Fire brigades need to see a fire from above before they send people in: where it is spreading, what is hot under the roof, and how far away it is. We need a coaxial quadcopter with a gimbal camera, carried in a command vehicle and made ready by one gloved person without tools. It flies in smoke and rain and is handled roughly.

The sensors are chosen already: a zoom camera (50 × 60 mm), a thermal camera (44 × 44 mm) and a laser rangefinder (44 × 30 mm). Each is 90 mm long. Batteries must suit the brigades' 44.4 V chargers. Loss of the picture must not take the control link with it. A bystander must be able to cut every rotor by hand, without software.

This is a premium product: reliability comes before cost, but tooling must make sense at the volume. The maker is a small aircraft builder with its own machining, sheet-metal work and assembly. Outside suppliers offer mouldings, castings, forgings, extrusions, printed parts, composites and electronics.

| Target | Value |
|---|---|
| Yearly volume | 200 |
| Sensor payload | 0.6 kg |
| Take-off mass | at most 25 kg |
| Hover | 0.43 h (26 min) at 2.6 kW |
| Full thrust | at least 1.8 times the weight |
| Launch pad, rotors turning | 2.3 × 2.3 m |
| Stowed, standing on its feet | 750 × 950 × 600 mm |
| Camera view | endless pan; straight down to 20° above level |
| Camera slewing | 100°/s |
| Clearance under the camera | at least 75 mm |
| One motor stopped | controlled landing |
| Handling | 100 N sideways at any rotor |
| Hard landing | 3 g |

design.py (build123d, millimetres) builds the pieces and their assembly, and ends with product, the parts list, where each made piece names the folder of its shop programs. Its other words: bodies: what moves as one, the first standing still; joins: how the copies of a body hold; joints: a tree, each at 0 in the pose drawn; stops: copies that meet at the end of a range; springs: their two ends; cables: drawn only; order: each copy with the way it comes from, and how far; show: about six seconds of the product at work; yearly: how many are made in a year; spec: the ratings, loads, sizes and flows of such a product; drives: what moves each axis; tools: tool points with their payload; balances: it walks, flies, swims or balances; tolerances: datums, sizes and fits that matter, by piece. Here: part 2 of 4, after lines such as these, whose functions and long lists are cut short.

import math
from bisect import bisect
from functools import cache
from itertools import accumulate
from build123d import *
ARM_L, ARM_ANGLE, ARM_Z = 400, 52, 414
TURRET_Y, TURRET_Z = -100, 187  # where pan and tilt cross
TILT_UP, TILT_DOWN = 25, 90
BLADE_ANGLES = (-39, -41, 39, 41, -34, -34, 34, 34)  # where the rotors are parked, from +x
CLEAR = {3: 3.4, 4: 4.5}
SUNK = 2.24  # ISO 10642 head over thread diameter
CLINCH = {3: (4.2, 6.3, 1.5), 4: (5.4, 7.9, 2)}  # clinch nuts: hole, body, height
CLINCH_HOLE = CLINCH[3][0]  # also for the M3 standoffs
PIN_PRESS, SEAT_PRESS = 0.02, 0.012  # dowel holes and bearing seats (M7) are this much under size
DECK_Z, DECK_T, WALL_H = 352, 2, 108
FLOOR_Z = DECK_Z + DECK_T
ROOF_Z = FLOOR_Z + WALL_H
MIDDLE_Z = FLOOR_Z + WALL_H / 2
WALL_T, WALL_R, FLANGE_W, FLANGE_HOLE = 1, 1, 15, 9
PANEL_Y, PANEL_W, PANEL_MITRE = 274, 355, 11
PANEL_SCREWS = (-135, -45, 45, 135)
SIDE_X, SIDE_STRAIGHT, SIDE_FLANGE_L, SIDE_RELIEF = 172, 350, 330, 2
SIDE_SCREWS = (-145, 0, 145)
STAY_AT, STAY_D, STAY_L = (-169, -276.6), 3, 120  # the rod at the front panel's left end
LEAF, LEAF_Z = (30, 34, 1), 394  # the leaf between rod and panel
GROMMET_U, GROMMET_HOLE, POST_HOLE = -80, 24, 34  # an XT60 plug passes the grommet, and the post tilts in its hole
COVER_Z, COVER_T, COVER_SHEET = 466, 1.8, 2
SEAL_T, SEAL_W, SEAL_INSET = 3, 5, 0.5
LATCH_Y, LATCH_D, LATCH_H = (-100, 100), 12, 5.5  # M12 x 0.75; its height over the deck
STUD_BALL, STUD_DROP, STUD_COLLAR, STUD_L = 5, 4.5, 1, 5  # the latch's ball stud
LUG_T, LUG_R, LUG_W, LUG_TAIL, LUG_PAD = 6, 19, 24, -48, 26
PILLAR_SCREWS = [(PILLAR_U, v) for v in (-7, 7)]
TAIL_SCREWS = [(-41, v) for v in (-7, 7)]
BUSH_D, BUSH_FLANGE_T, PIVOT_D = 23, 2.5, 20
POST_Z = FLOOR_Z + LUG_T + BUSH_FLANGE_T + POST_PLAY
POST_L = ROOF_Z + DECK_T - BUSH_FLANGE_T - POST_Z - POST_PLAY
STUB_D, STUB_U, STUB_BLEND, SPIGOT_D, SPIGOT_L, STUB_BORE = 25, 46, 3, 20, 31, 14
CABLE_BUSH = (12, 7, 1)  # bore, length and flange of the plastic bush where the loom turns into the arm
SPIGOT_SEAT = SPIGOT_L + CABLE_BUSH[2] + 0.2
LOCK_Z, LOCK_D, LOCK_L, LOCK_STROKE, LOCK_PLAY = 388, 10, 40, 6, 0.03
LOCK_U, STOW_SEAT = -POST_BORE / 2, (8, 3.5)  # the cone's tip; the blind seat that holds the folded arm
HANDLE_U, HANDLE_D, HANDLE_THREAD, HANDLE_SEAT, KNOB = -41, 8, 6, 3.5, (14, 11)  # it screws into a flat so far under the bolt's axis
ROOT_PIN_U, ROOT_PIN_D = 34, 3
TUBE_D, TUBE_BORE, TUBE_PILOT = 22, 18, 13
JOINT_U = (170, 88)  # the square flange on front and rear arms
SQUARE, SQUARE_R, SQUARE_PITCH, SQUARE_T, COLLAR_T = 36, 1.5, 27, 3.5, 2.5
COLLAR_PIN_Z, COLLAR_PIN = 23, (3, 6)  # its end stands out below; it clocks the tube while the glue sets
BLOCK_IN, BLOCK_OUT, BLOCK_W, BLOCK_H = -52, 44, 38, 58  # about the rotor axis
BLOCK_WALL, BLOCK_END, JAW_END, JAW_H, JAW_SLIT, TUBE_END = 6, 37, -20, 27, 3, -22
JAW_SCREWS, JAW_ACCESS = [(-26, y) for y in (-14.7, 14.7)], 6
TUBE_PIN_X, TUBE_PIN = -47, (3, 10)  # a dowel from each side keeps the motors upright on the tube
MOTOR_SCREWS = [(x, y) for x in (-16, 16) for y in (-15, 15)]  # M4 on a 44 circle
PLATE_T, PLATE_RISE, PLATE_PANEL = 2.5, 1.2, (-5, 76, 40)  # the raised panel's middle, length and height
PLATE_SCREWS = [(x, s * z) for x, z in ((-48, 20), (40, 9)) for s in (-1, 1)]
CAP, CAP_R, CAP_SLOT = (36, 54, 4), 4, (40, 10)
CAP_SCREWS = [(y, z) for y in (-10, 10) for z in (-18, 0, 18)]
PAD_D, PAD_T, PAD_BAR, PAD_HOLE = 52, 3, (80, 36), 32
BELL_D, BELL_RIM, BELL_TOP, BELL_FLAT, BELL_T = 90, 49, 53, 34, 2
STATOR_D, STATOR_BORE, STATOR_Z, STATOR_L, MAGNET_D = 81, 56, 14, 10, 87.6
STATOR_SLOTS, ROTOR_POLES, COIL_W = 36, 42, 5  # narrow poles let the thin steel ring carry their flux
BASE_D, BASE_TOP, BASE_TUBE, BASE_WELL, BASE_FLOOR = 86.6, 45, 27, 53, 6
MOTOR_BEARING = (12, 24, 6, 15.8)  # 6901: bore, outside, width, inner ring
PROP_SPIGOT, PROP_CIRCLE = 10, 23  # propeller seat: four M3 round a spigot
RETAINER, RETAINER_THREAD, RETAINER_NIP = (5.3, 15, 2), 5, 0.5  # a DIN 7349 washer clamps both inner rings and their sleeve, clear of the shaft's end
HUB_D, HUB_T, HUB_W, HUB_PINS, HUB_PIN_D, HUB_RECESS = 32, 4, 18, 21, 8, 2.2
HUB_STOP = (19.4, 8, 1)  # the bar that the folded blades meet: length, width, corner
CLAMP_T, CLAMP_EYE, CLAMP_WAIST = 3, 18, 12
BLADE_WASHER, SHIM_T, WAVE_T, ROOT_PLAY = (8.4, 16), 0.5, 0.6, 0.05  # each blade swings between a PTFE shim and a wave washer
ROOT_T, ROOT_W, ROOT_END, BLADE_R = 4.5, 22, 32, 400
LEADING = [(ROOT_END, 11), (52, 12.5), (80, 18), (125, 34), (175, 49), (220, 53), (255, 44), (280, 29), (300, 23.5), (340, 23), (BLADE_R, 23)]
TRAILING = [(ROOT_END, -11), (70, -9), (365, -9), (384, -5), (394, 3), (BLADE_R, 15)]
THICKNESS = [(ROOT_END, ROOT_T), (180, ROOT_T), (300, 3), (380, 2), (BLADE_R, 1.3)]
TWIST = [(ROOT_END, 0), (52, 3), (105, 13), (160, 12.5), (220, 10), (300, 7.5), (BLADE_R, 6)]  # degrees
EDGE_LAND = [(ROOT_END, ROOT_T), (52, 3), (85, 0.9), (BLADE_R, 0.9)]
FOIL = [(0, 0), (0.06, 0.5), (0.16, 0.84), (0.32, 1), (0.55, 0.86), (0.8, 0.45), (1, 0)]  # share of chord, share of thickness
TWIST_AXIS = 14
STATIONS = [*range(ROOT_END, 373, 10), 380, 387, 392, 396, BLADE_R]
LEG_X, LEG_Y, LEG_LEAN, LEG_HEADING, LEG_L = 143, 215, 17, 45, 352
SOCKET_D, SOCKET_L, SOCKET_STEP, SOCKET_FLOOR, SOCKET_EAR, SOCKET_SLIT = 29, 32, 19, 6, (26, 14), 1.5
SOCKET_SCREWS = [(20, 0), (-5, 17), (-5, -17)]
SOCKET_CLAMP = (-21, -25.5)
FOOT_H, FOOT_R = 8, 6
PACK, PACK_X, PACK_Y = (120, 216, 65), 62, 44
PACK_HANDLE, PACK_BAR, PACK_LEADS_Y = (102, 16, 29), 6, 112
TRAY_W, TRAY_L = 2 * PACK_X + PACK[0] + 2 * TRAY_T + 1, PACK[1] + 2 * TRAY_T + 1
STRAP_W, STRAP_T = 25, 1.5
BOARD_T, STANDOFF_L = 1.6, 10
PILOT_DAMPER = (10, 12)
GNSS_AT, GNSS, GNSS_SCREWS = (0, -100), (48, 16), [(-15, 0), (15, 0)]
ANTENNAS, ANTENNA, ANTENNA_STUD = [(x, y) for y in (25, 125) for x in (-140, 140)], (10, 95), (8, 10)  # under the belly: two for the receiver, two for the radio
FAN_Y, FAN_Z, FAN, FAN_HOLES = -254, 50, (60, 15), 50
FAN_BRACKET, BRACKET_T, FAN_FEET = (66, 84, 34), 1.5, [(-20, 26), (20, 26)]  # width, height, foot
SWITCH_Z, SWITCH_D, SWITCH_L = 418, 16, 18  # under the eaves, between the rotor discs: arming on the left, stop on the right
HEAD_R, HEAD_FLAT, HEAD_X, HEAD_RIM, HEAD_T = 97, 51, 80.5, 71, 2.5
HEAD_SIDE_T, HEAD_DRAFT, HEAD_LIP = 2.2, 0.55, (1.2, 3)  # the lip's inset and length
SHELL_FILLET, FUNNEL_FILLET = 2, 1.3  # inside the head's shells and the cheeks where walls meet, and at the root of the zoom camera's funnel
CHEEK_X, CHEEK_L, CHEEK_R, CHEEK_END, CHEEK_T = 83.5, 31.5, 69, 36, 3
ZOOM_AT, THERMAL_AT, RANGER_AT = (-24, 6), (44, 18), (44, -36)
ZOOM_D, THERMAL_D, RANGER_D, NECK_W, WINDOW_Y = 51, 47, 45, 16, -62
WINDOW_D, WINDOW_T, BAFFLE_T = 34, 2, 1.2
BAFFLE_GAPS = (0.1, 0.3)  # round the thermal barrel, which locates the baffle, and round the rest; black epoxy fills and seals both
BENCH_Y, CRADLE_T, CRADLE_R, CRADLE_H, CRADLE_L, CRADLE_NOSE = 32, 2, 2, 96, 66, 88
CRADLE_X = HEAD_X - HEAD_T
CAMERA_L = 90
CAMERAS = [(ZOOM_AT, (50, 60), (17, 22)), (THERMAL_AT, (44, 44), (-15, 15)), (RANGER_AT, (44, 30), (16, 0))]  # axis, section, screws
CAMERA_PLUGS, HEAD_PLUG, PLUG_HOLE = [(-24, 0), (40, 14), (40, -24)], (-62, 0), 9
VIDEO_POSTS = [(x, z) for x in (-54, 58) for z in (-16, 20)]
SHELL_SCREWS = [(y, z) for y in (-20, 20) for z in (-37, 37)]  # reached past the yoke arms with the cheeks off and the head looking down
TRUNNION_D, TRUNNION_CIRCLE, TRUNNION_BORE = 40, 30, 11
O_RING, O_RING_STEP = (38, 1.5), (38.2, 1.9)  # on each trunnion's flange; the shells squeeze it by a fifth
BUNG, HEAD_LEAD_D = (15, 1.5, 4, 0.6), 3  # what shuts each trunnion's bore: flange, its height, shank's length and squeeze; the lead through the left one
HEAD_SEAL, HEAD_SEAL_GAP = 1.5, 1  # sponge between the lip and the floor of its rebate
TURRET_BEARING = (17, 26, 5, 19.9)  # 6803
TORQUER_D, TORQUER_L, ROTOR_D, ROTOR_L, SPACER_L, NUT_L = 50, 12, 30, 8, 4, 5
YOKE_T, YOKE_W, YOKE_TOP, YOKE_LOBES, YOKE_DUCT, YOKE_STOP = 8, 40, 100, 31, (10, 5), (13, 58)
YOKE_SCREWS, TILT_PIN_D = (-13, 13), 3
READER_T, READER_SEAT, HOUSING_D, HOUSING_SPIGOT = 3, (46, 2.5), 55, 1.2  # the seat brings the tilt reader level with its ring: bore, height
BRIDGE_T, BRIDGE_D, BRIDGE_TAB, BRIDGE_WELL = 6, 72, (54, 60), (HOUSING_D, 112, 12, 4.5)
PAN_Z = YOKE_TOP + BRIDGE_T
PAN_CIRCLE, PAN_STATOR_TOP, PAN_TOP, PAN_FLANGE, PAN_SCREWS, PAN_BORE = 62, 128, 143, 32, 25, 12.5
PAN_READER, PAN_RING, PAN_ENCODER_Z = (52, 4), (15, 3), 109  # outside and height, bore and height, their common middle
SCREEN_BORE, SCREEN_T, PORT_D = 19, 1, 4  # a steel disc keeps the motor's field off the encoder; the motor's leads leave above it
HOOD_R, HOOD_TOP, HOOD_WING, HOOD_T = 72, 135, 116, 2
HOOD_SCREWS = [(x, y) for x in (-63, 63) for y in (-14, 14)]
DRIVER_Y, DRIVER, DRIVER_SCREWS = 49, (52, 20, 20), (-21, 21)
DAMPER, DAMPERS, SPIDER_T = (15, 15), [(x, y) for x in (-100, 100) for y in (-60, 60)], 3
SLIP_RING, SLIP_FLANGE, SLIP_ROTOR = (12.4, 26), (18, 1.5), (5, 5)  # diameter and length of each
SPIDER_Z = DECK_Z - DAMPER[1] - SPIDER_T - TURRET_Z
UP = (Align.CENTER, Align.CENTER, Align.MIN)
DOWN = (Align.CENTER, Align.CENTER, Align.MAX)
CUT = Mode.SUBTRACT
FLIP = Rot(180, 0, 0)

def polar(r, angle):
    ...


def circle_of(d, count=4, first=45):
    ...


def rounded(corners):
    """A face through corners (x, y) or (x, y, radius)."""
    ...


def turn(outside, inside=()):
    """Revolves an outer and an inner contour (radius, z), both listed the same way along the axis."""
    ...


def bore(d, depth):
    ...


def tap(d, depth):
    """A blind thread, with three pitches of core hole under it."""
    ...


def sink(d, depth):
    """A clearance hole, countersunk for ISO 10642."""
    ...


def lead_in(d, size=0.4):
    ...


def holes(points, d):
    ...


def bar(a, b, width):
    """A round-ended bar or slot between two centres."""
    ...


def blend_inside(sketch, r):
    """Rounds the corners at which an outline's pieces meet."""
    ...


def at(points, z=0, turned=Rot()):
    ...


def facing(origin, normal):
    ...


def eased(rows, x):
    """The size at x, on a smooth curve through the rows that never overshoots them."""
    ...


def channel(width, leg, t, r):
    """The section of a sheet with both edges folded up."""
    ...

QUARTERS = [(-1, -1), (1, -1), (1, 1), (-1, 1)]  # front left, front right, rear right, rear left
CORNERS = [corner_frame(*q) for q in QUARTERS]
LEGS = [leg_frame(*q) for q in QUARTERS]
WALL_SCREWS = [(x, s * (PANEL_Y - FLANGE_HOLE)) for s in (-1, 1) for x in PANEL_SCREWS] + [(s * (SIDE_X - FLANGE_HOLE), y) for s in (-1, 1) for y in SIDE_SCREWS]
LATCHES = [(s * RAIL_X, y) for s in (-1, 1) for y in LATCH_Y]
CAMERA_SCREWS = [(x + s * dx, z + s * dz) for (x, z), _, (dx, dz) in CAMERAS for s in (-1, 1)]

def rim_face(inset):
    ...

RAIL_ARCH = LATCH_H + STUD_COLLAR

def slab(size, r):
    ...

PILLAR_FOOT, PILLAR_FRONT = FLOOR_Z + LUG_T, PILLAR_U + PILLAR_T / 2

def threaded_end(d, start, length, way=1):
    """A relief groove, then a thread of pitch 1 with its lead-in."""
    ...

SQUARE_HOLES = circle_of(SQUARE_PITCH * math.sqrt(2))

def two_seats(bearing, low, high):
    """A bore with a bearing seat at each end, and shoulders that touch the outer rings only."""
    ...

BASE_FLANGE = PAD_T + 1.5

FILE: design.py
SHAFT_R, SHAFT_FOOT, SHAFT_SEAT, SHAFT_FLANGE = MOTOR_BEARING[0] / 2 + 0.003, PAD_T + RETAINER_NIP, BELL_TOP - BELL_T, 4  # the journal is k5
SHAFT_BORE = (8, 36)  # it takes the mandrel that guides the bell on, against its magnets' pull
SHAFT_OUT = [(SHAFT_R - 0.4, SHAFT_FOOT), (SHAFT_R, SHAFT_FOOT + 0.4), (SHAFT_R, BASE_TOP), (7.5, BASE_TOP), (7.5, SHAFT_SEAT - SHAFT_FLANGE), (14.5, SHAFT_SEAT - SHAFT_FLANGE),
             (14.5, SHAFT_SEAT), (PROP_SPIGOT / 2 - 0.02, SHAFT_SEAT), (PROP_SPIGOT / 2 - 0.02, BELL_TOP + 1.4), (PROP_SPIGOT / 2 - 0.4, BELL_TOP + 1.8)]


@cache
def make_motor_shaft():
    with BuildPart() as shaft:
        turn(SHAFT_OUT)
        with at([(0, 0)], SHAFT_OUT[-1][1]):
            bore(*SHAFT_BORE)
            bore(RETAINER_THREAD, BELL_TOP)
        with at(circle_of(PROP_CIRCLE), SHAFT_SEAT):
            bore(3, SHAFT_FLANGE)
    return shaft.part


BEARING_SLEEVE = (MOTOR_BEARING[0] + 0.1, 14.5, BASE_TOP - PAD_T - 2 * MOTOR_BEARING[2])


@cache
def make_bearing_sleeve():
    # Between the inner rings, as long as the base's shoulders are apart
    return ring(*BEARING_SLEEVE)


PIN_H = SHIM_T + ROOT_T + WAVE_T
BLADE_PINS = [(HUB_PINS, 0), (-HUB_PINS, 0)]


@cache
def hub_outline():
    with BuildSketch() as hub:
        Circle(HUB_D / 2)
        SlotCenterToCenter(2 * HUB_PINS, HUB_W)
        blend_inside(hub, 5)
    return hub.sketch


def hub_pins():
    with BuildSketch() as pins:
        RectangleRounded(*HUB_STOP)
        with Locations(*BLADE_PINS):
            Circle((HUB_PIN_D - ROOT_PLAY) / 2)
    return pins.sketch


@cache
def make_propeller_hub():
    # The blades swing on its pins, which carry their pull; the clamp is screwed hard onto the pins
    with BuildPart() as hub:
        extrude(hub_outline(), HUB_T)
        extrude(hub_pins(), HUB_T + PIN_H)
        with at(BLADE_PINS, 0, FLIP):
            bore(4, HUB_T + PIN_H)
        with at(circle_of(PROP_CIRCLE), HUB_T):
            sink(3, HUB_T)
        with at([(0, 0)], 0, FLIP):
            bore(PROP_SPIGOT, HUB_RECESS)
            lead_in(PROP_SPIGOT, 0.3)
    return hub.part


@cache
def clamp_outline():
    with BuildSketch() as clamp:
        Rectangle(2 * HUB_PINS, CLAMP_WAIST)
        with Locations(*BLADE_PINS, (0, 0)):
            Circle(CLAMP_EYE / 2)
        blend_inside(clamp, 4)
    return clamp.sketch


@cache
def make_hub_clamp():
    with BuildPart() as clamp:
        extrude(clamp_outline(), CLAMP_T)
        chamfer(clamp.edges().group_by(Axis.Z)[-1], 0.8)
        with at([*BLADE_PINS, (0, 0)], CLAMP_T):
            bore(CLEAR[4], CLAMP_T)
    return clamp.part


def chord_height(x, y):
    return math.tan(math.radians(eased(TWIST, x))) * (y - TWIST_AXIS)


def blade_section(x):
    """A flat-bottomed aerofoil with a land at each edge."""
    lead, trail, thick, land = (eased(rows, x) for rows in (LEADING, TRAILING, THICKNESS, EDGE_LAND))
    sides = []
    for way, share in ((1, 0.85), (-1, 0.15)):
        spots = [(lead + f * (trail - lead), way * (land / 2 + share * (thick - land) * h)) for f, h in FOIL]
        sides.append(Edge.make_spline([(x, y, chord_height(x, y) + z) for y, z in spots], parameters=[f for f, _ in FOIL]))
    back, face = sides
    return Wire([back, Edge.make_line(back @ 1, face @ 1), face, Edge.make_line(face @ 0, back @ 0)])


@cache
def make_ccw_blade():
    with BuildPart() as blade:
        add(Solid.make_loft([blade_section(x) for x in STATIONS]))
        with BuildSketch():
            with Locations((HUB_PINS, 0)):
                Circle(ROOT_W / 2)
                Rectangle(ROOT_END - HUB_PINS, ROOT_W, align=(Align.MIN, Align.CENTER))
        extrude(amount=ROOT_T / 2, both=True)
        with at([(HUB_PINS, 0)], ROOT_T / 2):
            bore(HUB_PIN_D, ROOT_T)
    return blade.part


@cache
def make_cw_blade():
    with BuildPart() as blade:
        add(make_ccw_blade())
        mirror(about=Plane.XZ, mode=Mode.REPLACE)
    return blade.part


# Legs

LEAN = Rot(0, -LEG_LEAN, 0)


@cache
def socket_barrel():
    ear, width = SOCKET_EAR
    with BuildSketch() as barrel:
        Circle(SOCKET_D / 2)
        add(rounded([(0, width / 2), (-ear, width / 2, 2), (-ear, -width / 2, 2), (0, -width / 2)]))
        blend_inside(barrel, 6.2)
    return barrel.sketch


def socket_flange():
    ear, width = SOCKET_EAR
    half = [(-ear, width / 2, 2), (-16, width / 2, 6.2), (-12, 29, 7)]
    return rounded([*half, (33, 0, 7), *[(x, -y, r) for x, y, r in reversed(half)]])


@cache
def make_leg_socket():
    # Its z is the leg's axis; the slanted face bears on the deck
    deck = LEAN.inverse()
    with BuildPart() as socket:
        extrude(Pos(0, 0, -SOCKET_L) * socket_barrel(), SOCKET_L - SOCKET_STEP)
        extrude(Pos(0, 0, -SOCKET_STEP) * socket_flange(), SOCKET_L)
        split(bisect_by=Plane(deck), keep=Keep.BOTTOM)
        with at([(0, 0)], -SOCKET_L, FLIP):
            bore(TUBE_D, SOCKET_L - SOCKET_FLOOR)
            lead_in(TUBE_D)
        with Locations((-SOCKET_D, 0, 0)):
            Box(2 * SOCKET_D - TUBE_BORE, SOCKET_SLIT, 2 * SOCKET_L, mode=CUT)
        with Locations(*[deck * Pos(p) for p in SOCKET_SCREWS]):
            tap(4, 9.5)
        with Locations(facing((SOCKET_CLAMP[0], SOCKET_EAR[1] / 2, SOCKET_CLAMP[1]), (0, 1, 0))):
            bore(CLEAR[4], SOCKET_EAR[1] / 2)
            bore(4, SOCKET_EAR[1])
    return socket.part


FOOT_OUT = [(0, -FOOT_H), (TUBE_D / 2, -FOOT_H, FOOT_R), (TUBE_D / 2, 0), (TUBE_BORE / 2 + 0.4, 0), (TUBE_BORE / 2 + 0.25, 12), (TUBE_BORE / 2 - 1, 14)]
FOOT_IN = [(0, -2.5), (5, -2.5, 2), (5.4, 14)]


@cache
def make_foot():
    with BuildPart() as foot:
        turn(FOOT_OUT, FOOT_IN)
    return foot.part


# Turret

HEAD_FRONT = Plane.XZ  # its x and y are the turret's x and z, and it looks ahead


@cache
def head_body(inset, side=None):
    slope, x = (HEAD_R - HEAD_RIM) / (HEAD_X - HEAD_FLAT), HEAD_X - (side or inset)
    drop = inset * math.hypot(1, slope)
    half = [(HEAD_FLAT + (inset - drop) / slope, HEAD_R - inset, 14 - inset), (x, HEAD_RIM - drop + (HEAD_X - x) * slope), (x, 0)]
    with BuildPart() as body:
        revolve(Plane.XZ * rounded(half + [(-u, *rest) for u, *rest in reversed(half)]), Axis.X)
    return body.part


@cache
def head_room():
    """Inside both shells; its sides have draft from the parting, and a fillet where they meet the cones."""
    x, lean = HEAD_X - HEAD_SIDE_T, HEAD_R * math.tan(math.radians(HEAD_DRAFT))
    with BuildPart() as room:
        extrude(rounded([(x - lean, -HEAD_R), (x + lean, HEAD_R), (-x - lean, HEAD_R), (lean - x, -HEAD_R)]), HEAD_R, both=True)
        add(head_body(HEAD_T, HEAD_SIDE_T - lean), rotation=(-90, 0, 0), mode=Mode.INTERSECT)
        fillet(room.edges().filter_by(GeomType.ELLIPSE), SHELL_FILLET)
        split(bisect_by=HEAD_FRONT)
        mirror(about=HEAD_FRONT)
    return room.part


def shell_screws(way):
    """Where the screws of the front (-1) or rear (1) shell go in."""
    return [facing((s * HEAD_X, y, z), (s, 0, 0)) for s in (1, -1) for y, z in SHELL_SCREWS if y * way > 0]


def side_holes(way):
    """The trunnions' openings, the screw holes of one shell, and its tilt stop."""
    spare = 6  # degrees from the stop pin's middle at the end of the range
    angle = math.degrees(math.atan2(YOKE_STOP[1], YOKE_STOP[0])) + (TILT_UP + spare if way < 0 else -TILT_DOWN - spare)
    with Locations(facing((HEAD_X - 1, *polar(math.hypot(*YOKE_STOP), angle)), (1, 0, 0))):
        Cylinder(2.5, 3.2, align=UP)
    with Locations(*[facing((s * HEAD_X, 0, 0), (s, 0, 0)) for s in (-1, 1)]):
        bore(TRUNNION_D + 0.6, 2 * HEAD_T)
    with Locations(*shell_screws(way)):
        bore(CLEAR[3], 2 * HEAD_T)


@cache
def twin_opening(more, gaps=(0, 0)):
    """The thermal camera's and the rangefinder's openings, with the neck that joins them."""
    with BuildSketch() as opening:
        for spot, d, gap in zip((THERMAL_AT, RANGER_AT), (THERMAL_D, RANGER_D), gaps):
            with Locations(spot):
                Circle(d / 2 + more + gap)
        with Locations(THERMAL_AT):
            Rectangle(NECK_W + 2 * (more + gaps[1]), THERMAL_AT[1] - RANGER_AT[1], align=(Align.CENTER, Align.MAX))
    return opening.sketch


ZOOM_MOUTH, ZOOM_SEAT = facing((ZOOM_AT[0], 0, ZOOM_AT[1]), (0, -1, 0)), WINDOW_D / 2 + 0.2


@cache
def front_room():
    """The room behind the zoom camera's funnel, with the seat for its window."""
    depth = -WINDOW_Y
    with BuildPart() as funnel:
        turn([(ZOOM_SEAT, depth - WINDOW_T), (ZOOM_SEAT + 1.8, depth - WINDOW_T), (ZOOM_D / 2 + 2, HEAD_R), (0, HEAD_R)], [(ZOOM_SEAT, depth), (0, depth)])
    with BuildPart() as room:
        add(head_room())
        add(ZOOM_MOUTH * funnel.part, mode=CUT)
        fillet(room.edges(Select.NEW).filter_by(GeomType.BSPLINE), FUNNEL_FILLET)
    return room.part


@cache
def rear_room():
    """With the rebate for the front shell's lip and its seal."""
    inset, length = HEAD_LIP
    return head_room().fuse(head_body(inset - 0.2).split(HEAD_FRONT.offset(-length - HEAD_SEAL_GAP)))


@cache
def make_head_front():
    depth, (inset, length) = -WINDOW_Y, HEAD_LIP
    with BuildPart() as throat:
        turn([(ZOOM_SEAT - 1.7, depth - 1), (ZOOM_SEAT - 1.7, depth + 1.5), (ZOOM_D / 2, HEAD_R - 1), (ZOOM_D / 2 + 0.5, HEAD_R + 1)])
    with BuildPart() as shell:
        add(head_body(0))
        split(bisect_by=HEAD_FRONT)
        add(head_body(inset).split(HEAD_FRONT.offset(-length)))
        add(front_room(), mode=CUT)
        add(ZOOM_MOUTH * throat.part, mode=CUT)
        extrude(HEAD_FRONT.offset(depth) * twin_opening(BAFFLE_T, BAFFLE_GAPS), HEAD_R, mode=CUT)
        side_holes(-1)
    return shell.part


@cache
def make_head_rear():
    with BuildPart() as shell:
        add(head_body(0))
        split(bisect_by=HEAD_FRONT, keep=Keep.BOTTOM)
        add(rear_room(), mode=CUT)
        side_holes(1)
    return shell.part


@cache
def make_light_baffle():
    # Lines the twin opening and carries its two windows
    depth = -WINDOW_Y
    with BuildPart() as baffle:
        extrude(HEAD_FRONT.offset(depth - WINDOW_T) * twin_opening(BAFFLE_T), HEAD_R)
        add(head_body(0), mode=Mode.INTERSECT)
        extrude(HEAD_FRONT.offset(depth + 1.5) * twin_opening(0), HEAD_R, mode=CUT)
        with Locations(*[facing((x, WINDOW_Y + WINDOW_T, z), (0, 1, 0)) for x, z in (THERMAL_AT, RANGER_AT)]):
            bore(WINDOW_D + 0.4, WINDOW_T)
            bore(WINDOW_D - 5, 3 * WINDOW_T)
    return baffle.part


def cradle_back_holes():
    return [(p, CLEAR[3]) for p in CAMERA_SCREWS] + [(p, CLINCH_HOLE) for p in VIDEO_POSTS] + [(p, PLUG_HOLE) for p in CAMERA_PLUGS + [HEAD_PLUG]] + [((11, z), 14) for z in (-32, -10, 12, 34)]


def cradle_side_holes():
    return [((0, 0), TURRET_BEARING[0])] + [(p, CLINCH_HOLE) for p in SHELL_SCREWS + circle_of(TRUNNION_CIRCLE)]


@cache
def make_cradle():
    # The optical bench: cameras on its front, the video board behind, a trunnion on each side
    back, fold = BENCH_Y + CRADLE_T, CRADLE_T + CRADLE_R
    with BuildPart() as cradle:
        extrude(Pos(0, back) * Rot(0, 0, 180) * channel(2 * CRADLE_X, CRADLE_L, CRADLE_T, CRADLE_R), CRADLE_H / 2, both=True)
        for s in (-1, 1):
            extrude(Plane.YZ * rounded([(back - fold, s * CRADLE_H / 2), (back - CRADLE_L, s * CRADLE_H / 2), (back - CRADLE_L, s * CRADLE_NOSE / 2)]), CRADLE_X, both=True, mode=CUT)
        for (x, z), d in cradle_back_holes():
            with Locations(facing((x, back, z), (0, 1, 0))):
                bore(d, CRADLE_T)
        for (y, z), d in cradle_side_holes():
            with Locations(facing((CRADLE_X, y, z), (1, 0, 0))):
                bore(d, 2 * CRADLE_X)
    return cradle.part


JOURNAL = TURRET_BEARING[0] / 2
TRUNNION_SEAT = CHEEK_X + 1 - CRADLE_X
TRUNNION_NUT = TRUNNION_SEAT + TURRET_BEARING[2] + SPACER_L + ROTOR_L
TRUNNION_OUT = [(JOURNAL - 0.5, -CRADLE_T), (JOURNAL - 0.1, 0.4 - CRADLE_T), (JOURNAL - 0.1, 0), (O_RING_STEP[0] / 2, 0), (O_RING_STEP[0] / 2, O_RING_STEP[1]), (TRUNNION_D / 2, O_RING_STEP[1]),
                (TRUNNION_D / 2, HEAD_T), (JOURNAL + 1.25, HEAD_T), (JOURNAL + 1.25, TRUNNION_SEAT),
                (JOURNAL, TRUNNION_SEAT), (JOURNAL, TRUNNION_NUT - 2.5), *threaded_end(2 * JOURNAL, TRUNNION_NUT - 2.5, NUT_L + 2.5)]
TRUNNION_IN = [(TRUNNION_BORE / 2, -CRADLE_T), (TRUNNION_BORE / 2, TRUNNION_NUT + NUT_L - 1), (TRUNNION_BORE / 2 + 1, TRUNNION_NUT + NUT_L)]


@cache
def make_trunnion():
    with BuildPart() as trunnion:
        turn(TRUNNION_OUT, TRUNNION_IN)
        with at(circle_of(TRUNNION_CIRCLE), HEAD_T):
            bore(CLEAR[3], HEAD_T)
    return trunnion.part


SPACER = (2 * JOURNAL + 0.1, 2 * JOURNAL + 2.8)


@cache
def make_spacer():
    return ring(*SPACER, SPACER_L)


@cache
def make_reader_seat():
    return ring(READER_SEAT[0], TORQUER_D - 0.2, READER_SEAT[1])


LOBES = circle_of(2 * YOKE_LOBES, 3, 30)
DRUM_H = CHEEK_L - CHEEK_T


@cache
def yoke_outline():
    with BuildSketch() as arm:
        Circle(CHEEK_END)
        Rectangle(YOKE_W, YOKE_TOP, align=(Align.CENTER, Align.MIN))
        blend_inside(arm, 12)
    return arm.sketch


@cache
def drum_outline():
    with BuildSketch() as drum:
        Circle(TORQUER_D / 2 + 2)
        for x, y in LOBES:
            bar((0, 0), (x, y), 8)
        blend_inside(drum, 4.2)
    return drum.sketch


def yoke_duct():
    with BuildSketch() as duct:
        bar((0, YOKE_TOP + 1), (0, TORQUER_D / 2 - 3), YOKE_DUCT[0])
    return duct.sketch


@cache
def make_yoke_arm():
    # Its drum takes the tilt motor on the right and the encoder on the left; the groove is their cable duct
    with BuildPart() as arm:
        extrude(yoke_outline(), YOKE_T)
        extrude(drum_outline(), DRUM_H)
        with at([(0, 0)], DRUM_H):
            bore(TORQUER_D + 0.05, DRUM_H - YOKE_T)
            lead_in(TORQUER_D + 0.05)
            bore(TURRET_BEARING[1] - SEAT_PRESS, DRUM_H - 1)
            bore(TURRET_BEARING[1] - 2.4, DRUM_H)
        with at([(0, 0)], YOKE_T):
            lead_in(TURRET_BEARING[1])
        extrude(Pos(0, 0, YOKE_T - YOKE_DUCT[1]) * yoke_duct(), DRUM_H, mode=CUT)
        with at(LOBES, DRUM_H):
            tap(3, 8)
        with at([YOKE_STOP], YOKE_T):
            bore(TILT_PIN_D - PIN_PRESS, YOKE_T)
        with Locations(*[facing((x, YOKE_TOP, YOKE_T / 2), (0, 1, 0)) for x in YOKE_SCREWS]):
            tap(4, 10)
    return arm.part


@cache
def cheek_room():
    """Inside the cone, and the notch that passes over the yoke arm."""
    w = YOKE_W / 2 + 0.3
    with BuildPart() as room:
        turn([(CHEEK_R - 2.5, 0), (CHEEK_END, DRUM_H, SHELL_FILLET), (0, DRUM_H)])
        extrude(Plane.XZ.offset(-CHEEK_END) * rounded([(-w - 0.5, 0), (w + 0.5, 0), (w, YOKE_T), (-w, YOKE_T)]), YOKE_TOP, (0, 1, 0))
    return room.part


@cache
def make_cheek():
    with BuildPart() as cheek:
        turn([(CHEEK_R, 0), (CHEEK_R, 1), (CHEEK_END + 0.5, CHEEK_L, 3), (0, CHEEK_L)])
        with Locations((0, PAN_Z, YOKE_T)):  # the tongue covers the cable duct
            Box(YOKE_W, PAN_Z - CHEEK_END, 1.5, align=(Align.CENTER, Align.MAX, Align.MIN))
        add(cheek_room(), mode=CUT)
        with at(LOBES, CHEEK_L):
            sink(3, CHEEK_T)
    return cheek.part


BRIDGE_X = CHEEK_X + YOKE_T
BRIDGE_SCREWS = [(s * (CHEEK_X + YOKE_T / 2), y) for s in (-1, 1) for y in YOKE_SCREWS]
BRIDGE_TAPS = circle_of(PAN_CIRCLE) + HOOD_SCREWS + [(x, DRIVER_Y) for x in DRIVER_SCREWS]


@cache
def bridge_outline():
    with BuildSketch() as bridge:
        Rectangle(2 * BRIDGE_X, YOKE_W)
        Circle(BRIDGE_D / 2)
        add(rounded([(-BRIDGE_TAB[0] / 2, 0), (BRIDGE_TAB[0] / 2, 0), (BRIDGE_TAB[0] / 2, BRIDGE_TAB[1], 5), (-BRIDGE_TAB[0] / 2, BRIDGE_TAB[1], 5)]))
        with Locations((-BRIDGE_X, 0), (BRIDGE_X, 0)):
            SlotOverall(28, YOKE_DUCT[0], mode=CUT)
    return bridge.sketch


@cache
def bridge_well():
    with BuildSketch() as well:
        Circle(BRIDGE_WELL[0] / 2)
        SlotOverall(*BRIDGE_WELL[1:3])
    return well.sketch


@cache
def make_yoke_bridge():
    with BuildPart() as bridge:
        extrude(bridge_outline(), BRIDGE_T)
        extrude(Pos(0, 0, BRIDGE_T) * bridge_well(), -BRIDGE_WELL[3], mode=CUT)
        with at(BRIDGE_SCREWS, BRIDGE_T):
            bore(CLEAR[4], BRIDGE_T)
        with at(BRIDGE_TAPS, BRIDGE_T):
            bore(3, BRIDGE_T)
    return bridge.part


PAN_LOW = PAN_STATOR_TOP + 2  # the lower bearing's underside
PAN_NUT = PAN_LOW - SPACER_L - ROTOR_L
PAN_GAP = PAN_TOP - PAN_LOW - 2 * TURRET_BEARING[2]
SCREEN_Z, HOUSING_FOOT = PAN_ENCODER_Z + PAN_READER[1] / 2, PAN_Z - HOUSING_SPIGOT
HOUSING_OUT = [(HOUSING_D / 2 - 0.3, HOUSING_FOOT), (HOUSING_D / 2 - 0.03, HOUSING_FOOT + 0.3), (HOUSING_D / 2 - 0.03, PAN_Z), (PAN_CIRCLE / 2 + 4, PAN_Z), (PAN_CIRCLE / 2 + 4, PAN_Z + 3), (HOUSING_D / 2, PAN_Z + 3),
               (HOUSING_D / 2, PAN_LOW - 0.5), (HOUSING_D / 2 - 1, PAN_LOW + 0.5), (PAN_FLANGE / 2, PAN_LOW + 0.5), (PAN_FLANGE / 2, PAN_TOP)]
HOUSING_IN = [(PAN_READER[0] / 2 + 0.3, HOUSING_FOOT), (PAN_READER[0] / 2 + 0.025, HOUSING_FOOT + 0.3), (PAN_READER[0] / 2 + 0.025, SCREEN_Z + SCREEN_T), (TORQUER_D / 2 + 0.025, SCREEN_Z + SCREEN_T),
              (TORQUER_D / 2 + 0.025, PAN_STATOR_TOP), *[(r, z - 2 * (k < 2)) for k, (r, z) in enumerate(two_seats(TURRET_BEARING, PAN_LOW, PAN_TOP))]]
PORT_Z = PAN_STATOR_TOP - TORQUER_L - PORT_D / 2
PORT = facing((0, HOUSING_D / 2, PORT_Z), (0, 1, 0))


@cache
def make_pan_housing():
    with BuildPart() as housing:
        turn(HOUSING_OUT, HOUSING_IN)
        with at(circle_of(PAN_CIRCLE), PAN_Z + 3):
            bore(CLEAR[3], 3)
        with Locations(PORT):
            bore(PORT_D, 5)
    return housing.part


@cache
def make_bearing_spacer():
    # Between the pan bearings' inner rings, so that the nut's force passes the balls by
    return ring(*SPACER, PAN_GAP)


@cache
def make_encoder_screen():
    return ring(SCREEN_BORE, PAN_READER[0] - 0.3, SCREEN_T)


RING_SEAT, PAN_END = PAN_ENCODER_Z + PAN_RING[1] / 2, PAN_ENCODER_Z - PAN_RING[1] / 2
PAN_SHAFT_OUT = [(PAN_FLANGE / 2, SPIDER_Z), (PAN_FLANGE / 2, PAN_TOP + 1), (JOURNAL + 1.25, PAN_TOP + 1), (JOURNAL + 1.25, PAN_TOP), (JOURNAL, PAN_TOP), (JOURNAL, PAN_NUT + 2.5),
                 *threaded_end(2 * JOURNAL, PAN_NUT + 2.5, PAN_NUT + 2.5 - RING_SEAT, -1), (PAN_RING[0] / 2 - 0.02, RING_SEAT), (PAN_RING[0] / 2 - 0.02, PAN_END + 0.3), (PAN_RING[0] / 2 - 0.3, PAN_END)]
PAN_SHAFT_IN = [(SLIP_FLANGE[0] / 2 + 0.1, SPIDER_Z), (SLIP_FLANGE[0] / 2 + 0.1, SPIDER_Z - SLIP_FLANGE[1]), (PAN_BORE / 2, SPIDER_Z - SLIP_FLANGE[1]), (PAN_BORE / 2, PAN_END)]


@cache
def make_pan_shaft():
    # The damper plate nips the slip ring's flange in its recess
    with BuildPart() as shaft:
        turn(PAN_SHAFT_OUT, PAN_SHAFT_IN)
        with at(circle_of(PAN_SCREWS), SPIDER_Z):
            bore(3, SPIDER_Z - PAN_TOP)
    return shaft.part


@cache
def make_yoke_hood():
    # Covers the pan drive and its driver; its wings cover the cables on the bridge
    neck, t = PAN_FLANGE / 2 + 1.5, HOOD_T
    with BuildPart() as hood:
        turn([(HOOD_R, YOKE_TOP), (HOOD_R, HOOD_TOP, 6), (neck + t, HOOD_TOP, 2), (neck + t, SPIDER_Z - 2)])
        with Locations((0, 0, PAN_Z)):
            Box(2 * (BRIDGE_X + 1.5), YOKE_W + 2 * t, HOOD_WING - PAN_Z, align=UP)
        fillet(hood.edges().filter_by_position(Axis.Z, HOOD_WING, HOOD_WING).filter_by(Axis.Y), 4)
        revolve(Plane.XZ * rounded([(0, YOKE_TOP), (HOOD_R - t, YOKE_TOP), (HOOD_R - t, HOOD_TOP - t, 6 - t), (neck, HOOD_TOP - t), (neck, SPIDER_Z), (0, SPIDER_Z)]), Axis.Z, mode=CUT)
        with Locations((0, 0, YOKE_TOP)):
            Box(2 * BRIDGE_X, YOKE_W - 4, HOOD_WING - t - YOKE_TOP, align=UP, mode=CUT)
            Box(2 * HOOD_R + 2, YOKE_W + 0.6, BRIDGE_T, align=UP, mode=CUT)
        with at(HOOD_SCREWS, PAN_Z):
            Cylinder(4.7, HOOD_TOP - PAN_Z - 1, align=UP)
        with at(HOOD_SCREWS, HOOD_TOP):
            bore(6.4, HOOD_TOP - PAN_Z - 3)
            bore(CLEAR[3], HOOD_TOP - PAN_Z)
    return hood.part


@cache
def make_damper_plate():
    with BuildPart() as plate:
        with BuildSketch() as spider:
            Circle(PAN_FLANGE)
            for x, y in DAMPERS[:2]:
                bar((x, y), (-x, -y), 20)
            blend_inside(spider, 8)
            holes(DAMPERS, CLEAR[4])
            holes(circle_of(PAN_SCREWS), CLEAR[3])
            Circle(PAN_BORE / 2, mode=CUT)
        extrude(amount=SPIDER_T)
    return plate.part


# Bought parts


def key_socket(z, across, depth):
    with BuildSketch(Plane.XY.offset(z)) as socket:
        RegularPolygon(across / 2, 6, major_radius=False)
    extrude(socket.sketch, -depth, mode=CUT)


@cache
def make_screw(standard, d, length):
    r, tip = d / 2, 0.12 * d
    shank = [(r - tip, -length), (r, tip - length)]
    with BuildPart() as screw:
        if standard == "ISO4762":
            head = {3: 2.75, 4: 3.5}[d]
            turn([*shank, (r, 0), (head, 0), (head, 0.9 * d), (0.9 * head, d)])
            key_socket(d, {3: 2.5, 4: 3}[d], 0.55 * d)
        elif standard == "ISO7380":
            turn([*shank, (r, 0), (0.95 * d, 0), (0.95 * d, 0.08 * d), (0.75 * d, 0.38 * d), (0.42 * d, 0.55 * d)])
            key_socket(0.55 * d, {3: 2, 4: 2.5, 5: 3}[d], 0.33 * d)
        else:
            turn([*shank, (r, (1 - SUNK) * r), (SUNK * r, 0)])
            key_socket(0, {3: 2, 4: 2.5}[d], 0.44 * d)
    return screw.part


@cache
def ring(inside, outside, height, z=0):
    with BuildPart() as piece:
        turn([(outside / 2, z), (outside / 2, z + height)], [(inside / 2, z), (inside / 2, z + height)])
    return piece.part


def inner_ring(bearing):
    return ring(bearing[0], bearing[3], bearing[2])


def outer_ring(bearing):
    return ring(bearing[3] + 0.1, bearing[1], bearing[2])


@cache
def make_dowel(d, length):
    with BuildPart() as pin:
        turn([(0.4 * d, 0), (d / 2, d / 10), (d / 2, length - d / 10), (0.4 * d, length)])
    return pin.part


@cache
def make_clinch_nut(d=3):
    hole, body, height = CLINCH[d]
    with BuildPart() as nut:
        turn([(hole / 2, -0.9), (hole / 2, 0), (body / 2, 0), (body / 2, height)], [(d / 2, -0.9), (d / 2, height)])
    return nut.part


@cache
def make_ring_nut():
    with BuildPart() as nut:
        add(ring(2 * JOURNAL, 28, NUT_L))
        with PolarLocations(14, 4):
            Box(4, 4, 3 * NUT_L, mode=CUT)
    return nut.part


@cache
def make_grommet(hole=GROMMET_HOLE):
    """For 2 mm sheet; its small lip is pushed through the hole."""
    r = hole / 2
    with BuildPart() as grommet:
        turn([(r - 0.5, -1.5), (r + 0.7, -0.5), (r + 0.7, 0), (r, 0), (r, DECK_T), (r + 2, DECK_T), (r + 2, DECK_T + 1.5)], [(r - 2, -1.5), (r - 2, DECK_T + 1.5)])
    return grommet.part


@cache
def make_cover_seal():
    # The cover's rim squeezes it by a third. It keeps rain off the upper deck; the fuselage itself is vented
    with BuildPart() as seal:
        with BuildSketch():
            add(rim_face(SEAL_INSET))
            add(rim_face(SEAL_INSET + SEAL_W), mode=CUT)
        extrude(amount=SEAL_T)
    return seal.part


MOUNT_SPARE = 1.5  # a rubber mount's thread is one diameter deep, and this much more


@cache
def make_rubber_mount(d, height, thread):
    with BuildPart() as mount:
        turn([(d / 2, 0), (d / 2, 0.15 * height), (0.4 * d, height / 2, d / 2), (d / 2, 0.85 * height), (d / 2, height)])
        with Locations(Pos(0, 0, height), FLIP):
            bore(thread, thread + MOUNT_SPARE)
    return mount.part


def hexagon(across, height):
    with BuildSketch() as outline:
        RegularPolygon(across / 2, 6, major_radius=False)
    extrude(outline.sketch, height)


@cache
def make_nut(d, across, height):
    with BuildPart() as nut:
        hexagon(across, height)
        with at([(0, 0)], height):
            bore(d, height)
    return nut.part


@cache
def make_cover_latch():
    """Its head bears under the deck at z = 0; the button in it lets the ball go."""
    r, top, ball = LATCH_D / 2, DECK_T + LATCH_H, STUD_BALL / 2
    middle = top + STUD_COLLAR - STUD_DROP
    with BuildPart() as latch:
        turn([(0, -4), (4.5, -4), (4.5, -2), (r + 1.5, -2, 1), (r + 1.5, 0), (r, 0), (r, top)],
             [(0, middle - ball - 0.5), (ball + 0.3, middle - ball - 0.5), (ball + 0.3, middle + 1.4), (ball - 0.4, middle + 1.4), (ball - 0.4, top - 1), (ball + 0.6, top)])
    return latch.part


@cache
def make_ball_stud():
    with BuildPart() as stud:
        hexagon(7, -STUD_COLLAR)
        Cylinder(2, STUD_L, align=UP)
        Cylinder(1.5, STUD_DROP, align=DOWN)
        with Locations((0, 0, -STUD_DROP)):
            Sphere(STUD_BALL / 2)
    return stud.part


@cache
def make_stay_leaf():
    """Its eye is on the rod, and its back on the panel."""
    length, height, t = LEAF
    with BuildPart() as leaf:
        with BuildSketch():
            Circle(STAY_D / 2 + t)
            with Locations((0, -STAY_AT[1] - PANEL_Y)):
                Rectangle(length, t, align=(Align.MIN, Align.MAX))
            Circle(STAY_D / 2 + 0.05, mode=CUT)
        extrude(amount=height)
    return leaf.part


@cache
def make_antenna():
    """Its shoulder bears on z = 0, its stud points up."""
    (d, length), (stud, rise) = ANTENNA, ANTENNA_STUD
    with BuildPart() as antenna:
        turn([(0, -length), (d / 2, -length, 3), (d / 2, -12), (d / 2 + 2, -8), (d / 2 + 2, 0), (stud / 2, 0), (stud / 2, rise)])
    return antenna.part

@cache
def make_battery():
    width, depth, height = PACK_HANDLE
    with BuildPart() as pack:
        with BuildSketch(Plane.XZ):
            with Locations((0, PACK[2])):
                RectangleRounded(width, 2 * height, 10)
                RectangleRounded(width - 2 * PACK_BAR, 2 * (height - PACK_BAR), 4, mode=CUT)
        extrude(amount=depth / 2, both=True)
        add(make_case(PACK))
    return pack.part


@cache
def make_o_ring():
    with BuildPart() as seal:
        Torus(sum(O_RING) / 2, O_RING[1] / 2)
    return seal.part


@cache
def make_head_seal():
    """From one trunnion over the head to the other."""
    floor = HEAD_LIP[1] + HEAD_SEAL_GAP
    strip = head_body(HEAD_LIP[0] - 0.1).split(HEAD_FRONT.offset(-floor)).split(HEAD_FRONT.offset(HEAD_SEAL - floor), Keep.BOTTOM)
    with BuildPart() as seal:
        add(strip)
        add(head_room(), mode=CUT)
        Cylinder(TRUNNION_D / 2 + 0.3, 2 * HEAD_X, rotation=(0, 90, 0), mode=CUT)
        split(bisect_by=Plane.XY)
    return seal.part


@cache
def make_cable_bush():
    inside, length, flange = CABLE_BUSH
    with BuildPart() as bush:
        turn([(STUB_BORE / 2, flange - length), (STUB_BORE / 2, 0), (SPIGOT_D / 2, 0), (SPIGOT_D / 2, flange)], [(inside / 2, flange - length), (inside / 2, flange)])
    return bush.part


@cache
def make_turret_bush():
    """Pushed into the damper plate."""
    r = PAN_BORE / 2
    with BuildPart() as bush:
        turn([(r - 0.3, -SPIDER_T), (r + 0.2, 0.5 - SPIDER_T), (r + 0.2, 0), (r + 2, 0), (r + 2, 1.5)], [(r - 1.5, -SPIDER_T), (r - 1.5, 1.5)])
    return bush.part


@cache
def make_port_bush():
    r, length = PORT_D / 2, (HOUSING_D - TORQUER_D) / 2
    with BuildPart() as bush:
        turn([(r - 0.2, -length), (r + 0.1, 0.5 - length), (r + 0.1, 0), (r + 1, 0), (r + 1, 1)], [(r - 0.5, -length), (r - 0.5, 1)])
    return bush.part


@cache
def make_bung(hole=0):
    """Pushed into a trunnion's inner end: the vent, or with a hole the seal round the head's lead."""
    r, (flange, t, length, squeeze) = TRUNNION_BORE / 2, BUNG
    with BuildPart() as bung:
        turn([(r - 0.3, -length), (r + squeeze, 1.5 - length), (r + squeeze, 0), (flange / 2, 0), (flange / 2, t)])
        if hole:
            with at([(0, 0)], t):
                bore(hole, t + length)
    return bung.part


def make_arm_tube(joint):
    length = ARM_L + TUBE_END - joint + TUBE_PILOT
    with BuildPart() as tube:
        add(ring(TUBE_BORE, TUBE_D, length))
        with Locations(facing((0, TUBE_D / 2, length + TUBE_PIN_X - TUBE_END), (0, 1, 0))):
            bore(TUBE_PIN[0], TUBE_D)
        with Locations(facing((TUBE_D / 2, 0, TUBE_PILOT + COLLAR_PIN_Z), (1, 0, 0))):
            bore(COLLAR_PIN[0], TUBE_D / 2)
    return tube.part


@cache
def make_stator():
    """Wound teeth on a laminated ring."""
    with BuildPart() as stator:
        add(ring(STATOR_BORE, STATOR_BORE + 5, STATOR_L))
        add(ring(STATOR_D - 2, STATOR_D, STATOR_L))
        with Locations((0, 0, STATOR_L / 2)):
            with PolarLocations((STATOR_BORE + STATOR_D) / 4 + 0.8, STATOR_SLOTS):
                Box(10, COIL_W, STATOR_L + 7)
    return stator.part


@cache
def make_magnet_ring():
    """Magnets in a steel ring."""
    with BuildPart() as magnets:
        add(ring(STATOR_D + 0.8, MAGNET_D, STATOR_L + 2))
        with PolarLocations(STATOR_D / 2, ROTOR_POLES):
            Box(4, 1.6, 3 * STATOR_L, mode=CUT)
    return magnets.part


ESC_X, ESC_T, ESC_H, TERMINAL_X, TERMINAL_H = (-14, 36), 8, 30, 4, 13


@cache
def make_speed_controller():
    """Its back lies on z = 0; the raised strip holds its plugs."""
    with BuildPart() as esc:
        with Locations((ESC_X[1], 0, 0)):
            Box(ESC_X[1] - ESC_X[0], ESC_H, ESC_T, align=(Align.MAX, Align.CENTER, Align.MAX))
            Box(ESC_X[1] - TERMINAL_X, TERMINAL_H, BLOCK_W / 2 - 1.5, align=(Align.MAX, Align.CENTER, Align.MAX))
    return esc.part


@cache
def make_case(size, threads=(), through=()):
    """A boxed unit with M3 threads in its underside, or with holes right through."""
    with BuildPart() as case:
        add(slab(size, min(size) / 5))
        chamfer(case.edges().group_by(Axis.Z)[-1], min(size) / 12)
        if threads:
            with at(threads, 0, FLIP):
                bore(3, 6)
        if through:
            with at(through, size[2]):
                bore(CLEAR[3], size[2])
    return case.part


@cache
def make_gnss():
    with BuildPart() as puck:
        turn([(GNSS[0] / 2, 0), (GNSS[0] / 2, GNSS[1], 7), (0, GNSS[1])])
        with at(GNSS_SCREWS, 0, FLIP):
            bore(3, 6)
    return puck.part


FAN_SCREWS = circle_of(FAN_HOLES * math.sqrt(2))


@cache
def make_fan():
    size, t = FAN
    with BuildPart() as fan:
        with BuildSketch():
            RectangleRounded(size, size, 4)
            Circle(size / 2 - 1.5, mode=CUT)
            Circle(size / 5)
            holes(FAN_SCREWS, CLEAR[3])
        extrude(amount=t)
        with Locations((0, 0, t / 2)):
            with PolarLocations(size / 3, 7):
                Box(size / 3, 13, 1, rotation=(35, 0, 0))
    return fan.part


@cache
def make_switch(button, height):
    """Its bezel bears on z = 0, its body points down."""
    r = SWITCH_D / 2
    with BuildPart() as switch:
        turn([(r, -SWITCH_L), (r, 0), (r + 1.5, 0), (r + 1.5, 1.5), (5, 1.5), (5, height / 2), (button / 2, height / 2), (button / 2, height, height / 4), (0, height)])
    return switch.part


@cache
def make_strap():
    """Webbing round one pack and through the tray's slots, with its buckle on top."""
    w, t = TRAY_L / 2, STRAP_T
    with BuildPart() as strap:
        with BuildSketch(Plane.YZ):
            add(rounded([(-w - t, -t, 2), (w + t, -t, 2), (w + t, PACK[2] + t, 3), (-w - t, PACK[2] + t, 3)]))
            add(rounded([(-w, 0), (w, 0), (w, PACK[2], 1.5), (-w, PACK[2], 1.5)]), mode=CUT)
        extrude(amount=STRAP_W / 2, both=True)
        with Locations((0, -40, PACK[2] + t)):
            Box(STRAP_W + 6, 30, 6, align=UP)
    return strap.part


@cache
def make_camera(k):
    """It looks along z from the bench."""
    _, (width, height), (dx, dz) = CAMERAS[k]
    lens = min(WINDOW_D, height - 2) / 2
    with BuildPart() as camera:
        add(slab((width, height, CAMERA_L - 18), 3))
        turn([(lens, CAMERA_L - 18), (lens, CAMERA_L), (lens - 2, CAMERA_L), (0, CAMERA_L - 1)])
        with at([(dx, dz), (-dx, -dz)], 0, FLIP):
            bore(3, 6)
    return camera.part


VIDEO_POST_L = 8


@cache
def make_video_board():
    with BuildPart() as board:
        with BuildSketch():
            with Locations((-2, 0)):
                RectangleRounded(132, 52, 3)
            holes([(x, -z) for x, z in VIDEO_POSTS], 3.2)
        extrude(amount=BOARD_T)
        Box(70, 44, 14, align=UP)  # the processor's heat sink
    return board.part


@cache
def make_slip_ring_body():
    (d, length), (flange, t) = SLIP_RING, SLIP_FLANGE
    with BuildPart() as body:
        turn([(d / 2, 0), (d / 2, length - t), (flange / 2, length - t), (flange / 2, length)])
        with Locations(FLIP):
            bore(SLIP_ROTOR[0] + 0.1, 12)
    return body.part


@cache
def make_slip_ring_rotor():
    d, stub = SLIP_ROTOR
    return ring(0, d, stub + 11.9, -stub)


# Where the copies stand. Copies of a piece are listed arm by arm, and rotor by rotor, the upper before the lower.

ALONG_U = Plane((0, 0, 0), (0, 0, -1), (1, 0, 0)).location  # z along the arm, x down
OUTWARD = Plane.YZ.location  # z along +x, y up
ARMS = [c * Pos(0, 0, ARM_Z) for c in CORNERS]
JOINTS = [JOINT_U[sy > 0] for _, sy in QUARTERS]
BLOCKS = [a * Pos(ARM_L, 0, 0) for a in ARMS]
MOTORS = [b * side * Pos(0, 0, BLOCK_H / 2) for b in BLOCKS for side in (Rot(), FLIP)]
PLATES = [b * side * Rot(90, 0, 0) * Pos(0, 0, BLOCK_W / 2) for b in BLOCKS for side in (Rot(), FLIP)]
ROTORS = [Pos(m.position) * Rot(0, 0, a) * (FLIP if k % 2 else Rot()) for k, (m, a) in enumerate(zip(MOTORS, BLADE_ANGLES))]
SENSE = [sx * s for sx, _ in QUARTERS for s in (1, -1)]  # 1: anticlockwise from above
ROOT_Z = BELL_TOP + HUB_T + SHIM_T
BLADES = [[r * Rot(0, 0, a) * Pos(0, 0, ROOT_Z + ROOT_T / 2) * (FLIP if k % 2 else Rot()) for a in (0, 180)] for k, r in enumerate(ROTORS)]
LEG_AXES = [Pos(0, 0, DECK_Z) * leg * LEAN for leg in LEGS]
PANELS = [Rot(0, 0, a) * Plane((0, PANEL_Y, MIDDLE_Z), (1, 0, 0), (0, -1, 0)).location for a in (180, 0)]
SIDES = [Rot(0, 0, a) * Plane((-SIDE_X, 0, MIDDLE_Z), (0, 1, 0), (1, 0, 0)).location for a in (0, 180)]
TURRET = Pos(0, TURRET_Y, TURRET_Z)
TILT_SIDES = [TURRET * Rot(0, 0, a) * OUTWARD for a in (0, 180)]  # right, left
BENCH = TURRET * Pos(0, BENCH_Y, 0) * HEAD_FRONT.location
FAN_FACE = Pos(0, FAN_Y + BRACKET_T, FLOOR_Z + FAN_Z) * Rot(-90, 0, 0)
TOP_Z, PILOT_Z = ROOF_Z + DECK_T, FLOOR_Z + PILOT_DAMPER[1]
TILT_BEARING = CHEEK_X + 1
TILT_ROTOR = TILT_BEARING + TURRET_BEARING[2] + SPACER_L
PAN_BEARINGS = (PAN_LOW, PAN_TOP - TURRET_BEARING[2])
MOTOR_BEARINGS = (PAD_T, BASE_TOP - MOTOR_BEARING[2])
ORIGIN, HERE = [Pos()], [(0, 0)]


def on(frames, points=HERE, z=0, turned=Rot()):
    return [f * Pos(x, y, z) * turned for f in frames for x, y in points]


def stacked(frames, heights):
    return [f * Pos(0, 0, z) for f in frames for z in heights]


def flange_nuts(walls, screws):
    return [w * facing((x, s * (WALL_H / 2 - WALL_T), FLANGE_HOLE), (0, -s, 0)) for w in walls for s in (-1, 1) for x in screws]


INWARD = Plane((0, 0, 0), (0, 0, -1), (-1, 0, 0)).location  # z against the arm, x down
BOLTS = on(CORNERS, [(LOCK_U, 0)], LOCK_Z, INWARD)
STAY_TOP, SLIP_Z = MIDDLE_Z + STAY_L / 2, SPIDER_Z - SLIP_RING[1]
COLLARS = [a * Pos(u, 0, 0) * ALONG_U for a, u in zip(ARMS, JOINTS)]
CAPS = [b * Pos(BLOCK_OUT, 0, 0) * OUTWARD for b in BLOCKS]
TURRET_BEARINGS = stacked(TILT_SIDES, [TILT_BEARING]) + stacked([TURRET], PAN_BEARINGS)

AT = {
    "Lower deck": on(ORIGIN, z=DECK_Z),
    "Upper deck": on(ORIGIN, z=ROOF_Z),
    "Cover": on(ORIGIN, z=COVER_Z),
    "Cover rail": on([Rot(), Rot(0, 0, 180)], z=COVER_Z),
    "Cover insert": on(ORIGIN, LATCHES, TOP_Z + RAIL_ARCH, FLIP),
    "Ball stud": on(ORIGIN, LATCHES, TOP_Z + RAIL_ARCH),
    "Cover latch": on(ORIGIN, LATCHES, ROOF_Z),
    "Latch nut": on(ORIGIN, LATCHES, TOP_Z, Rot(0, 0, 30)),
    "Cover seal": on(ORIGIN, z=TOP_Z),
    "Vent panel": PANELS,
    "Filter": on(PANELS, z=WALL_T),
    "Side wall": SIDES,
    "Panel nut": flange_nuts(PANELS, PANEL_SCREWS),
    "Wall nut": flange_nuts(SIDES, SIDE_SCREWS),
    "Wall screw": on(ORIGIN, WALL_SCREWS, DECK_Z, FLIP) + on(ORIGIN, WALL_SCREWS, TOP_Z),
    "Stay rod": on(ORIGIN, [STAY_AT], STAY_TOP),
    "Stay nut": on(ORIGIN, [STAY_AT], DECK_Z, FLIP) + on(ORIGIN, [STAY_AT], TOP_Z),
    "Stay leaf": on(ORIGIN, [STAY_AT], LEAF_Z),
    "Grommet": on(CORNERS, [(GROMMET_U, 0)], ROOF_Z) + on(ORIGIN, [(0, TURRET_Y)], DECK_Z),
    "Lower lug": [c * Pos(0, 0, FLOOR_Z) * (Pos(0, 0, LUG_T) * FLIP if sx * sy < 0 else Pos()) for c, (sx, sy) in zip(CORNERS, QUARTERS)],
    "Upper lug": on(CORNERS, z=TOP_Z),
    "Bush": on(CORNERS, z=FLOOR_Z + LUG_T) + on(CORNERS, z=TOP_Z, turned=FLIP),
    "Pillar": on(CORNERS[::2], z=PILLAR_FOOT),
    "Side pillar": on(CORNERS[1::2], z=PILLAR_FOOT),
    "Pillar foot screw": on(CORNERS, PILLAR_SCREWS, DECK_Z, FLIP),
    "Pillar head screw": on(CORNERS, PILLAR_SCREWS, TOP_Z + LUG_T),
    "Lug screw": on(CORNERS, TAIL_SCREWS, TOP_Z + LUG_T),
    "Lug nut": on(CORNERS, TAIL_SCREWS, ROOF_Z, FLIP),
    "Lock bolt": BOLTS,
    "Lock spring": on(BOLTS, z=LOCK_L),
    "Lock handle": on(CORNERS, [(HANDLE_U, 0)], LOCK_Z - HANDLE_SEAT),
    "Post": ARMS[::2],
    "Side post": ARMS[1::2],
    "Pivot": [c * end * Pos(0, 0, -LUG_T - BUSH_FLANGE_T) for c in CORNERS for end in (Pos(0, 0, POST_Z), Pos(0, 0, POST_Z + POST_L) * FLIP)],
    "Cable bush": on(ARMS, [(STUB_U - SPIGOT_SEAT, 0)], turned=ALONG_U),
    "Front sleeve": on(ARMS[:2], [(STUB_U, 0)], turned=ALONG_U),
    "Rear sleeve": on(ARMS[2:], [(STUB_U, 0)], turned=ALONG_U),
    "Root pin": on(ARMS, [(ROOT_PIN_U, 0)], -STUB_D / 2),
    "Collar": COLLARS,
    "Collar screw": on(COLLARS, SQUARE_HOLES, COLLAR_T),
    "Collar pin": [c * facing((TUBE_BORE / 2, 0, COLLAR_PIN_Z), (1, 0, 0)) for c in COLLARS],
    "Front tube": on(COLLARS[:2], z=-TUBE_PILOT),
    "Rear tube": on(COLLARS[2:], z=-TUBE_PILOT),
    "Motor block": BLOCKS,
    "Jaw screw": on(BLOCKS, JAW_SCREWS, JAW_H / 2),
    "Tube pin": on(PLATES, [(TUBE_PIN_X, 0)], -TUBE_PIN[1]),
    "Controller plate": PLATES,
    "Speed controller": PLATES,
    "Plate screw": on(PLATES, PLATE_SCREWS, PLATE_T),
    "End cap": CAPS,
    "Cap screw": on(CAPS, CAP_SCREWS, CAP[2]),
    "Motor pad": MOTORS,
    "Motor base": MOTORS,
    "Motor screw": on(MOTORS, MOTOR_SCREWS, BASE_FLOOR),
    "Lead guard": on(MOTORS, z=BASE_FLANGE),
    "Stator": on(MOTORS, z=STATOR_Z),
